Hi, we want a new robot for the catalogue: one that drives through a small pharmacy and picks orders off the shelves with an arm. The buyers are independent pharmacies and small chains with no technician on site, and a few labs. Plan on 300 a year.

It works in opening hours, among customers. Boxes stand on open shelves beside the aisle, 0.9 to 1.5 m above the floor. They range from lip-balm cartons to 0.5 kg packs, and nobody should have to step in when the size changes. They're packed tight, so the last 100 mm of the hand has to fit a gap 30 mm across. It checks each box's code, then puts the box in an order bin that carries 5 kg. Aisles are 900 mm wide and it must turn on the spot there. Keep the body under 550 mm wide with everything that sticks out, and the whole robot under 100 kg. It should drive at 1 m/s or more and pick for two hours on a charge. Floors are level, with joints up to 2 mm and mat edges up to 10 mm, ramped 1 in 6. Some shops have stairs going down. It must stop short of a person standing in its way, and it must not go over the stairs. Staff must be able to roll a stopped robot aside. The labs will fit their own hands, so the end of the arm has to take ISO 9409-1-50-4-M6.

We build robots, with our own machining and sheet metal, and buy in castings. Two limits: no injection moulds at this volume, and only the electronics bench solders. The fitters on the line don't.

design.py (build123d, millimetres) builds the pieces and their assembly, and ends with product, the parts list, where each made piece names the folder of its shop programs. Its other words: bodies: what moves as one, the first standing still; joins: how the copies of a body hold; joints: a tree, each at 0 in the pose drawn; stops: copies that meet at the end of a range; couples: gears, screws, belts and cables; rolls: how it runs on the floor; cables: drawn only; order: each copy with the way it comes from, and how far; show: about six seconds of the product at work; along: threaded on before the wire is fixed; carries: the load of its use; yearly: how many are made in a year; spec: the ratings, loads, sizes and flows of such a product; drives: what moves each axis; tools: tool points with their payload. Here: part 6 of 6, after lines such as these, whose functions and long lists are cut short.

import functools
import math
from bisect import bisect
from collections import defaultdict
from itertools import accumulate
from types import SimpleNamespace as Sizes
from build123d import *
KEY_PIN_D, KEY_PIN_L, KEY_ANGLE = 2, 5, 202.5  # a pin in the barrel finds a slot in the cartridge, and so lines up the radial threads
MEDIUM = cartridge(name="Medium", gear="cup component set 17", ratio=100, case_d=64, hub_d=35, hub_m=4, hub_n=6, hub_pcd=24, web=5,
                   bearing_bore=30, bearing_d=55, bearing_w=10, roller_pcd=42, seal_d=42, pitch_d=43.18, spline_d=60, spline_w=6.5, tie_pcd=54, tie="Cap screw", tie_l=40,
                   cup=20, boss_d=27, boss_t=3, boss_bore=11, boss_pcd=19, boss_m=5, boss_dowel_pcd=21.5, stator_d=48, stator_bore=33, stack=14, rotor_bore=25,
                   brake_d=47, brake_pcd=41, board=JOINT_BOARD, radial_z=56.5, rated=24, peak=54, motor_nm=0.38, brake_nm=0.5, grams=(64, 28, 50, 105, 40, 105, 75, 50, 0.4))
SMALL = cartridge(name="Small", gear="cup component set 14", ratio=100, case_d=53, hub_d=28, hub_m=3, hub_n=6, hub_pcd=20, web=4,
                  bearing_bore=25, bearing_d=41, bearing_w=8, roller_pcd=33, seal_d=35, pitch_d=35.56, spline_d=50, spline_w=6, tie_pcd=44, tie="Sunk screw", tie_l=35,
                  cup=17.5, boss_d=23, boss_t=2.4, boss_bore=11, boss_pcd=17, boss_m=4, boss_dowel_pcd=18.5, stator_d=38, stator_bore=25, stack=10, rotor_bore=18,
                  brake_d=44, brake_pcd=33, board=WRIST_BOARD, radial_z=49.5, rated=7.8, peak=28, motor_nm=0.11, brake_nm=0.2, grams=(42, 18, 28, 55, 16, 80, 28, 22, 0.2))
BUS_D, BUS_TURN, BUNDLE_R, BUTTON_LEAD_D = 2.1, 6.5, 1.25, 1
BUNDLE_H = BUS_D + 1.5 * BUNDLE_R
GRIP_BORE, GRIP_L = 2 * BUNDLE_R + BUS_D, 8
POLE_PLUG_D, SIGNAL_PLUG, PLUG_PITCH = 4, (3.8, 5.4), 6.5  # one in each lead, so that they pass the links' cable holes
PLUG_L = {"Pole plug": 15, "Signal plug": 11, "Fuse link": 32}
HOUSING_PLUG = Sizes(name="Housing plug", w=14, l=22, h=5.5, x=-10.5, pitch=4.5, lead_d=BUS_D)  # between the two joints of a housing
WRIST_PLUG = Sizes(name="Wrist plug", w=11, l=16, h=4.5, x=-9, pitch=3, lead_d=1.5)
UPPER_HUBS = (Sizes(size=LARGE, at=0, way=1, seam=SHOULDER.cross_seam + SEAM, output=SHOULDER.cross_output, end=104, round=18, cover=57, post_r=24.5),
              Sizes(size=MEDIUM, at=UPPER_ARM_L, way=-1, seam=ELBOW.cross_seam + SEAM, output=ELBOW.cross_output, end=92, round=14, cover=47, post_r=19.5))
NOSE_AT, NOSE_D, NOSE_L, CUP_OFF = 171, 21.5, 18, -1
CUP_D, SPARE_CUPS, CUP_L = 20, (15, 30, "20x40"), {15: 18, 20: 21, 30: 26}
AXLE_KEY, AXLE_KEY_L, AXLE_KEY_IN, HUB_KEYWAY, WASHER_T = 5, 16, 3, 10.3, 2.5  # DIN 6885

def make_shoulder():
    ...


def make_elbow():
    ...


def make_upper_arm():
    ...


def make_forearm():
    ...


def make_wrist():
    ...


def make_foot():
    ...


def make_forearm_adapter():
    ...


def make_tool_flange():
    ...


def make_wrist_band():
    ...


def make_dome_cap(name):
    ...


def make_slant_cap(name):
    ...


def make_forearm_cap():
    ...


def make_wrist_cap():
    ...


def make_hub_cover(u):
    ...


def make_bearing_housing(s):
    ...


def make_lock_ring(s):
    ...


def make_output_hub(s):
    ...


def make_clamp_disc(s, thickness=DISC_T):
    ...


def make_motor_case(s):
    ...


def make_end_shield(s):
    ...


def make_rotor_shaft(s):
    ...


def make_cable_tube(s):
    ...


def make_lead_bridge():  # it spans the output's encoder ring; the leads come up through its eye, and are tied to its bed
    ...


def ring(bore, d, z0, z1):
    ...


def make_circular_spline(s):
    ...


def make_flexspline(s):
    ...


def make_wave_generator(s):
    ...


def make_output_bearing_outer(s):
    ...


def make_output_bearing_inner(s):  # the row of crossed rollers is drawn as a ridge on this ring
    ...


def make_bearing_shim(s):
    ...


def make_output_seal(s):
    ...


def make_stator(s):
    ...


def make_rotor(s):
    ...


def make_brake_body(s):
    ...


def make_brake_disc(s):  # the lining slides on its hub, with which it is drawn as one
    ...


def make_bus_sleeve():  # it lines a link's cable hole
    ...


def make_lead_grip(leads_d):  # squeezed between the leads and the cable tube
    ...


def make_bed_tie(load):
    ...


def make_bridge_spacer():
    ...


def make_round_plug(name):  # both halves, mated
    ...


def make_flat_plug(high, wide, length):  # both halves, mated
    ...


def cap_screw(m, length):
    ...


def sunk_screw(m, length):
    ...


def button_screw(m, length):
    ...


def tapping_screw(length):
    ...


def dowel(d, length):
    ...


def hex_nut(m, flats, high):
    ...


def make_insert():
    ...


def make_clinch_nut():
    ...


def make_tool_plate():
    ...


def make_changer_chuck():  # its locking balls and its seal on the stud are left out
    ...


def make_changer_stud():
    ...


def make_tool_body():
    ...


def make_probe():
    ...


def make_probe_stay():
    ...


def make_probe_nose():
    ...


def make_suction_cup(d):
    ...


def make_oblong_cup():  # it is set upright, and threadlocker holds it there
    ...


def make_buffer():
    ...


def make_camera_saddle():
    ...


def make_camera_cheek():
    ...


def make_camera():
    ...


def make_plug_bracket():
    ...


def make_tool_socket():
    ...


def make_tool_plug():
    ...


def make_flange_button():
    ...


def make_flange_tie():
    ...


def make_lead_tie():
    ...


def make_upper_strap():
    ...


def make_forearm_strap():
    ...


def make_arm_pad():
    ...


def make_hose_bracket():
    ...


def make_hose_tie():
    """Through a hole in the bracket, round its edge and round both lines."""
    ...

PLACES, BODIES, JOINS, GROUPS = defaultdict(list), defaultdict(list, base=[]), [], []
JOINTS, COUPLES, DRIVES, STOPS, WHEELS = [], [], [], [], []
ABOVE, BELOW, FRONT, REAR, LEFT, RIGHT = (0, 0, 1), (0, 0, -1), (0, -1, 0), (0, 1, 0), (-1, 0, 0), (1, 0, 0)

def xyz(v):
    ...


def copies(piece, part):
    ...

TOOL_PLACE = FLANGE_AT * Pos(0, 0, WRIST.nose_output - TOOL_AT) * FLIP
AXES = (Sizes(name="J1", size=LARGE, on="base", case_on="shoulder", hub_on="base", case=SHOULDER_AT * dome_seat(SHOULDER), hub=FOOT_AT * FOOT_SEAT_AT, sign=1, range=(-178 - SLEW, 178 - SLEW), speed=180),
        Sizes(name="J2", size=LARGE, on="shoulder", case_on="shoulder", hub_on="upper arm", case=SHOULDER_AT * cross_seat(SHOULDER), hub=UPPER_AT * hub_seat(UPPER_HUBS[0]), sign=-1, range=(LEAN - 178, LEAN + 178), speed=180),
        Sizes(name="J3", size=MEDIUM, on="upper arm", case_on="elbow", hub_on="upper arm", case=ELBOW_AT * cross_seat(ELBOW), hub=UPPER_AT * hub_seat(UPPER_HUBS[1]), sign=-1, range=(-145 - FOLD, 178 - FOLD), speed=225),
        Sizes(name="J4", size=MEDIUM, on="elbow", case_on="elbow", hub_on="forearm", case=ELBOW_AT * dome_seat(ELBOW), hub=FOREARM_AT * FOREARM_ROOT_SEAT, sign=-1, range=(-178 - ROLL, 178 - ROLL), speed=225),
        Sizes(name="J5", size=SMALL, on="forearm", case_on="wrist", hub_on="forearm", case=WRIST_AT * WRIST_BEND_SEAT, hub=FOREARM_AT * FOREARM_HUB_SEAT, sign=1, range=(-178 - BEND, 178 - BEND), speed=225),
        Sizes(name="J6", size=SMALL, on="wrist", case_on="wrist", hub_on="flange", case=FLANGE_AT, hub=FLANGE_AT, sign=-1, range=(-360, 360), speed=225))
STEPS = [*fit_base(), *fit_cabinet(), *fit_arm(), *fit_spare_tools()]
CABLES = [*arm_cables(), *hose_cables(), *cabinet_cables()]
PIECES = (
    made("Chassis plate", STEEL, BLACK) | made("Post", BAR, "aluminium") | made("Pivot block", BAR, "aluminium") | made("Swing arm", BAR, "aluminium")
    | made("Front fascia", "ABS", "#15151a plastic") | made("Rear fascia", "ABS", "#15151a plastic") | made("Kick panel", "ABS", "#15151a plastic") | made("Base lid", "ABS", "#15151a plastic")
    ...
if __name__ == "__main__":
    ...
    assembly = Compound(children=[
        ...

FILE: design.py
        *copies("Medium rotor shaft", make_rotor_shaft(MEDIUM)),  # Medium rotor shaft
        *copies("Medium stator", make_stator(MEDIUM)),  # Medium stator
        *copies("Medium rotor", make_rotor(MEDIUM)),  # Medium rotor
        *copies("Medium wave generator", make_wave_generator(MEDIUM)),  # Medium wave generator
        *copies("Medium brake", make_brake_body(MEDIUM)),  # Medium brake
        *copies("Medium brake disc", make_brake_disc(MEDIUM)),  # Medium brake disc
        *copies("Medium cable tube", make_cable_tube(MEDIUM)),  # Medium cable tube
        *copies("Small output hub", make_output_hub(SMALL)),  # Small output hub
        *copies("Small lock ring", make_lock_ring(SMALL)),  # Small lock ring
        *copies("Small flexspline", make_flexspline(SMALL)),  # Small flexspline
        *copies("Small bearing housing", make_bearing_housing(SMALL)),  # Small bearing housing
        *copies("Small output bearing outer ring", make_output_bearing_outer(SMALL)),  # Small output bearing outer ring
        *copies("Small output bearing inner ring", make_output_bearing_inner(SMALL)),  # Small output bearing inner ring
        *copies("Small output seal", make_output_seal(SMALL)),  # Small output seal
        *copies("Small bearing shim", make_bearing_shim(SMALL)),  # Small bearing shim
        *copies("Small clamp disc", make_clamp_disc(SMALL)),  # Small clamp disc
        *copies("Small circular spline", make_circular_spline(SMALL)),  # Small circular spline
        *copies("Small motor case", make_motor_case(SMALL)),  # Small motor case
        *copies("Small end shield", make_end_shield(SMALL)),  # Small end shield
        *copies("Small rotor shaft", make_rotor_shaft(SMALL)),  # Small rotor shaft
        *copies("Small stator", make_stator(SMALL)),  # Small stator
        *copies("Small rotor", make_rotor(SMALL)),  # Small rotor
        *copies("Small wave generator", make_wave_generator(SMALL)),  # Small wave generator
        *copies("Small brake", make_brake_body(SMALL)),  # Small brake
        *copies("Small brake disc", make_brake_disc(SMALL)),  # Small brake disc
        *copies("Small cable tube", make_cable_tube(SMALL)),  # Small cable tube
        *copies("Foot", make_foot()),  # Foot
        *copies("Forearm adapter", make_forearm_adapter()),  # Forearm adapter
        *copies("Bus sleeve", make_bus_sleeve()),  # Bus sleeve
        *copies("Lead bridge", make_lead_bridge()),  # Lead bridge
        *copies("Bridge spacer", make_bridge_spacer()),  # Bridge spacer
        *copies("Bus tie", make_bed_tie(BUNDLE_H)),  # Bus tie
        *copies("Button tie", make_bed_tie(BUTTON_LEAD_D)),  # Button tie
        *copies("Bus grip", make_lead_grip(GRIP_BORE)),  # Bus grip
        *copies("Button grip", make_lead_grip(BUTTON_LEAD_D)),  # Button grip
        *copies("Pole plug", make_round_plug("Pole plug")),  # Pole plug
        *copies("Fuse link", make_round_plug("Fuse link")),  # Fuse link
        *copies("Signal plug", make_flat_plug(*SIGNAL_PLUG, PLUG_L["Signal plug"])),  # Signal plug
        *copies("Housing plug", make_flat_plug(HOUSING_PLUG.h, HOUSING_PLUG.w, HOUSING_PLUG.l)),  # Housing plug
        *copies("Wrist plug", make_flat_plug(WRIST_PLUG.h, WRIST_PLUG.w, WRIST_PLUG.l)),  # Wrist plug
        *copies("Upper arm", make_upper_arm()),  # Upper arm
        *copies("Forearm", make_forearm()),  # Forearm
        *copies("Wrist", make_wrist()),  # Wrist
        *copies("Wrist band", make_wrist_band()),  # Wrist band
        *copies("Hose bracket", make_hose_bracket()),  # Hose bracket
        *copies("Arm pad", make_arm_pad()),  # Arm pad
        *copies("Shoulder", make_shoulder()),  # Shoulder
        *copies("Elbow", make_elbow()),  # Elbow
        *copies("Tool flange", make_tool_flange()),  # Tool flange
        *copies("Flange button", make_flange_button()),  # Flange button
        *copies("Plug bracket", make_plug_bracket()),  # Plug bracket
        *copies("Tool socket", make_tool_socket()),  # Tool socket
        *copies("Tool plug", make_tool_plug()),  # Tool plug
        *copies("Camera cheek", make_camera_cheek()),  # Camera cheek
        *copies("Tool body", make_tool_body()),  # Tool body
        *copies("Probe", make_probe()),  # Probe
        *copies("Probe stay", make_probe_stay()),  # Probe stay
        *copies("Probe nose", make_probe_nose()),  # Probe nose
        *copies("Changer stud", make_changer_stud()),  # Changer stud
        *copies("Buffer", make_buffer()),  # Buffer
        *copies("Suction cup", make_suction_cup(CUP_D)),  # Suction cup
        *copies("Suction cup 15", make_suction_cup(15)),  # Suction cup 15
        *copies("Suction cup 30", make_suction_cup(30)),  # Suction cup 30
        *copies("Suction cup 20x40", make_oblong_cup()),  # Suction cup 20x40
        *copies("Tool plate", make_tool_plate()),  # Tool plate
        *copies("Changer chuck", make_changer_chuck()),  # Changer chuck
        *copies("Camera saddle", make_camera_saddle()),  # Camera saddle
        *copies("Camera", make_camera()),  # Camera
        *copies("Flange tie", make_flange_tie()),  # Flange tie
        *copies("Lead tie", make_lead_tie()),  # Lead tie
        *copies("Shoulder dome cap", make_dome_cap("shoulder")),  # Shoulder dome cap
        *copies("Shoulder slant cap", make_slant_cap("shoulder")),  # Shoulder slant cap
        *copies("Elbow dome cap", make_dome_cap("elbow")),  # Elbow dome cap
        *copies("Elbow slant cap", make_slant_cap("elbow")),  # Elbow slant cap
        *copies("Large hub cover", make_hub_cover(UPPER_HUBS[0])),  # Large hub cover
        *copies("Medium hub cover", make_hub_cover(UPPER_HUBS[1])),  # Medium hub cover
        *copies("Forearm cap", make_forearm_cap()),  # Forearm cap
        *copies("Wrist cap", make_wrist_cap()),  # Wrist cap
        *copies("Upper arm strap", make_upper_strap()),  # Upper arm strap
        *copies("Forearm strap", make_forearm_strap()),  # Forearm strap
        *copies("Hose tie", make_hose_tie()),  # Hose tie
        *copies("Barrel screw M3x8", sunk_screw(3, 8)),  # Barrel screw M3x8
        *copies("Barrel pin 2x5", dowel(KEY_PIN_D, KEY_PIN_L)),  # Barrel pin 2x5
        *copies("Button screw M3x8", button_screw(3, 8)),  # Button screw M3x8
        *copies("Button screw M3x10", button_screw(3, 10)),  # Button screw M3x10
        *copies("Button screw M4x8", button_screw(4, 8)),  # Button screw M4x8
        *copies("Button screw M4x10", button_screw(4, 10)),  # Button screw M4x10
        *copies("Button screw M4x12", button_screw(4, 12)),  # Button screw M4x12
        *copies("Cap screw M2.5x5", cap_screw(2.5, 5)),  # Cap screw M2.5x5
        *copies("Cap screw M2.5x8", cap_screw(2.5, 8)),  # Cap screw M2.5x8
        *copies("Cap screw M2.5x12", cap_screw(2.5, 12)),  # Cap screw M2.5x12
        *copies("Cap screw M3x6", cap_screw(3, 6)),  # Cap screw M3x6
        *copies("Cap screw M3x8", cap_screw(3, 8)),  # Cap screw M3x8
        *copies("Cap screw M3x10", cap_screw(3, 10)),  # Cap screw M3x10
        *copies("Cap screw M3x40", cap_screw(3, 40)),  # Cap screw M3x40
        *copies("Cap screw M3x45", cap_screw(3, 45)),  # Cap screw M3x45
        *copies("Cap screw M4x10", cap_screw(4, 10)),  # Cap screw M4x10
        *copies("Cap screw M4x12", cap_screw(4, 12)),  # Cap screw M4x12
        *copies("Cap screw M4x16", cap_screw(4, 16)),  # Cap screw M4x16
        *copies("Cap screw M4x30", cap_screw(4, 30)),  # Cap screw M4x30
        *copies("Cap screw M5x12", cap_screw(5, 12)),  # Cap screw M5x12
        *copies("Cap screw M6x10", cap_screw(6, 10)),  # Cap screw M6x10
        *copies("Cap screw M6x12", cap_screw(6, 12)),  # Cap screw M6x12
        *copies("Cap screw M6x20", cap_screw(6, 20)),  # Cap screw M6x20
        *copies("Cap screw M6x25", cap_screw(6, 25)),  # Cap screw M6x25
        *copies("Cap screw M6x30", cap_screw(6, 30)),  # Cap screw M6x30
        *copies("Clinch nut M4", make_clinch_nut()),  # Clinch nut M4
        *copies("Cover screw M2.5x8", cap_screw(2.5, 8)),  # Cover screw M2.5x8
        *copies("Cover screw M2.5x12", cap_screw(2.5, 12)),  # Cover screw M2.5x12
        *copies("Dowel 3x8", dowel(3, 8)),  # Dowel 3x8
        *copies("Dowel 3x10", dowel(3, 10)),  # Dowel 3x10
        *copies("Dowel 4x10", dowel(4, 10)),  # Dowel 4x10
        *copies("Dowel 5x20", dowel(5, 20)),  # Dowel 5x20
        *copies("Dowel 6x14", dowel(6, 14)),  # Dowel 6x14
        *copies("Insert M3x4", make_insert()),  # Insert M3x4
        *copies("Sunk screw M3x35", sunk_screw(3, 35)),  # Sunk screw M3x35
        *copies("Sunk screw M6x20", sunk_screw(6, 20)),  # Sunk screw M6x20
        *copies("Tapping screw 3.5x13", tapping_screw(13)),  # Tapping screw 3.5x13
        *copies("Tapping screw 3.5x16", tapping_screw(16)),  # Tapping screw 3.5x16
        *copies("Tapping screw 3.5x22", tapping_screw(22)),  # Tapping screw 3.5x22
        *copies("Thin nut M8x1", hex_nut(8, 13, 4)),  # Thin nut M8x1
        *copies("Thin nut M12", hex_nut(12, 18, 6)),  # Thin nut M12
        *copies("Washer M12", ring(13, 24, 0, WASHER_T)),  # Washer M12
    ])

def pose(*angles):
    return {j.name: angle for j, angle in zip(AXES, angles)}


CUP_TIP = xyz((TOOL_PLACE * Pos(CUP_OFF, 0, NOSE_AT + NOSE_L + CUP_L[CUP_D])).position)

product = {
    "name": "Pharmacy shelf-picking mobile manipulator",
    "yearly": 300,
    "pieces": PIECES,
    "bodies": dict(BODIES),
    "joins": JOINS,
    "joints": JOINTS,
    "couples": COUPLES,
    "stops": STOPS,
    "drives": DRIVES,  # stretched out level with its payload, the arm asks 46 N m of J2, which is rated 50
    "rolls": {"along": list(FRONT), "wheels": WHEELS},
    "tools": [{"on": "Suction cup-1", "at": CUP_TIP, "payload_kg": 0.5}],  # lifted from above; by its side the 20 cup holds a box of 0.2 kg, and the 30 and 20 x 40 cups one of 0.5 kg
    "cables": CABLES,
    "order": GROUPS + STEPS,
    "show": [
        {"move": pose(15, 4, -2, 0, -15, -3), "seconds": 0.6},  # the cup goes in to a box
        {"move": pose(-50, 9, -8, 2, 50, 0), "seconds": 0.9},  # and draws it from the shelf
        {"move": pose(-113, -2, 3, -106, 21, -180), "seconds": 1.1},  # down before the barcode reader
        {"move": {"J6": 180}, "seconds": 1.6},  # which sees all its sides
        {"move": pose(-128, -14, 17, -120, 27, 90), "seconds": 0.7},  # into the bin
        {"move": {"roll": 400}, "seconds": 0.6},  # on to the next shelf, with the hand over the bin
        {"move": pose(0, 0, 0, 0, 0, 0), "seconds": 1.0},  # where it reaches out again
    ],
    "carries": [{"on": ["Bin-1"], "newtons": 50}],
    "spec": {"grams": 87000,
             "volts": 48, "watts": 350, "mates": [["Tool flange-1", "PCD 50"]]},  # ISO 9409-1-50-4-M6
}
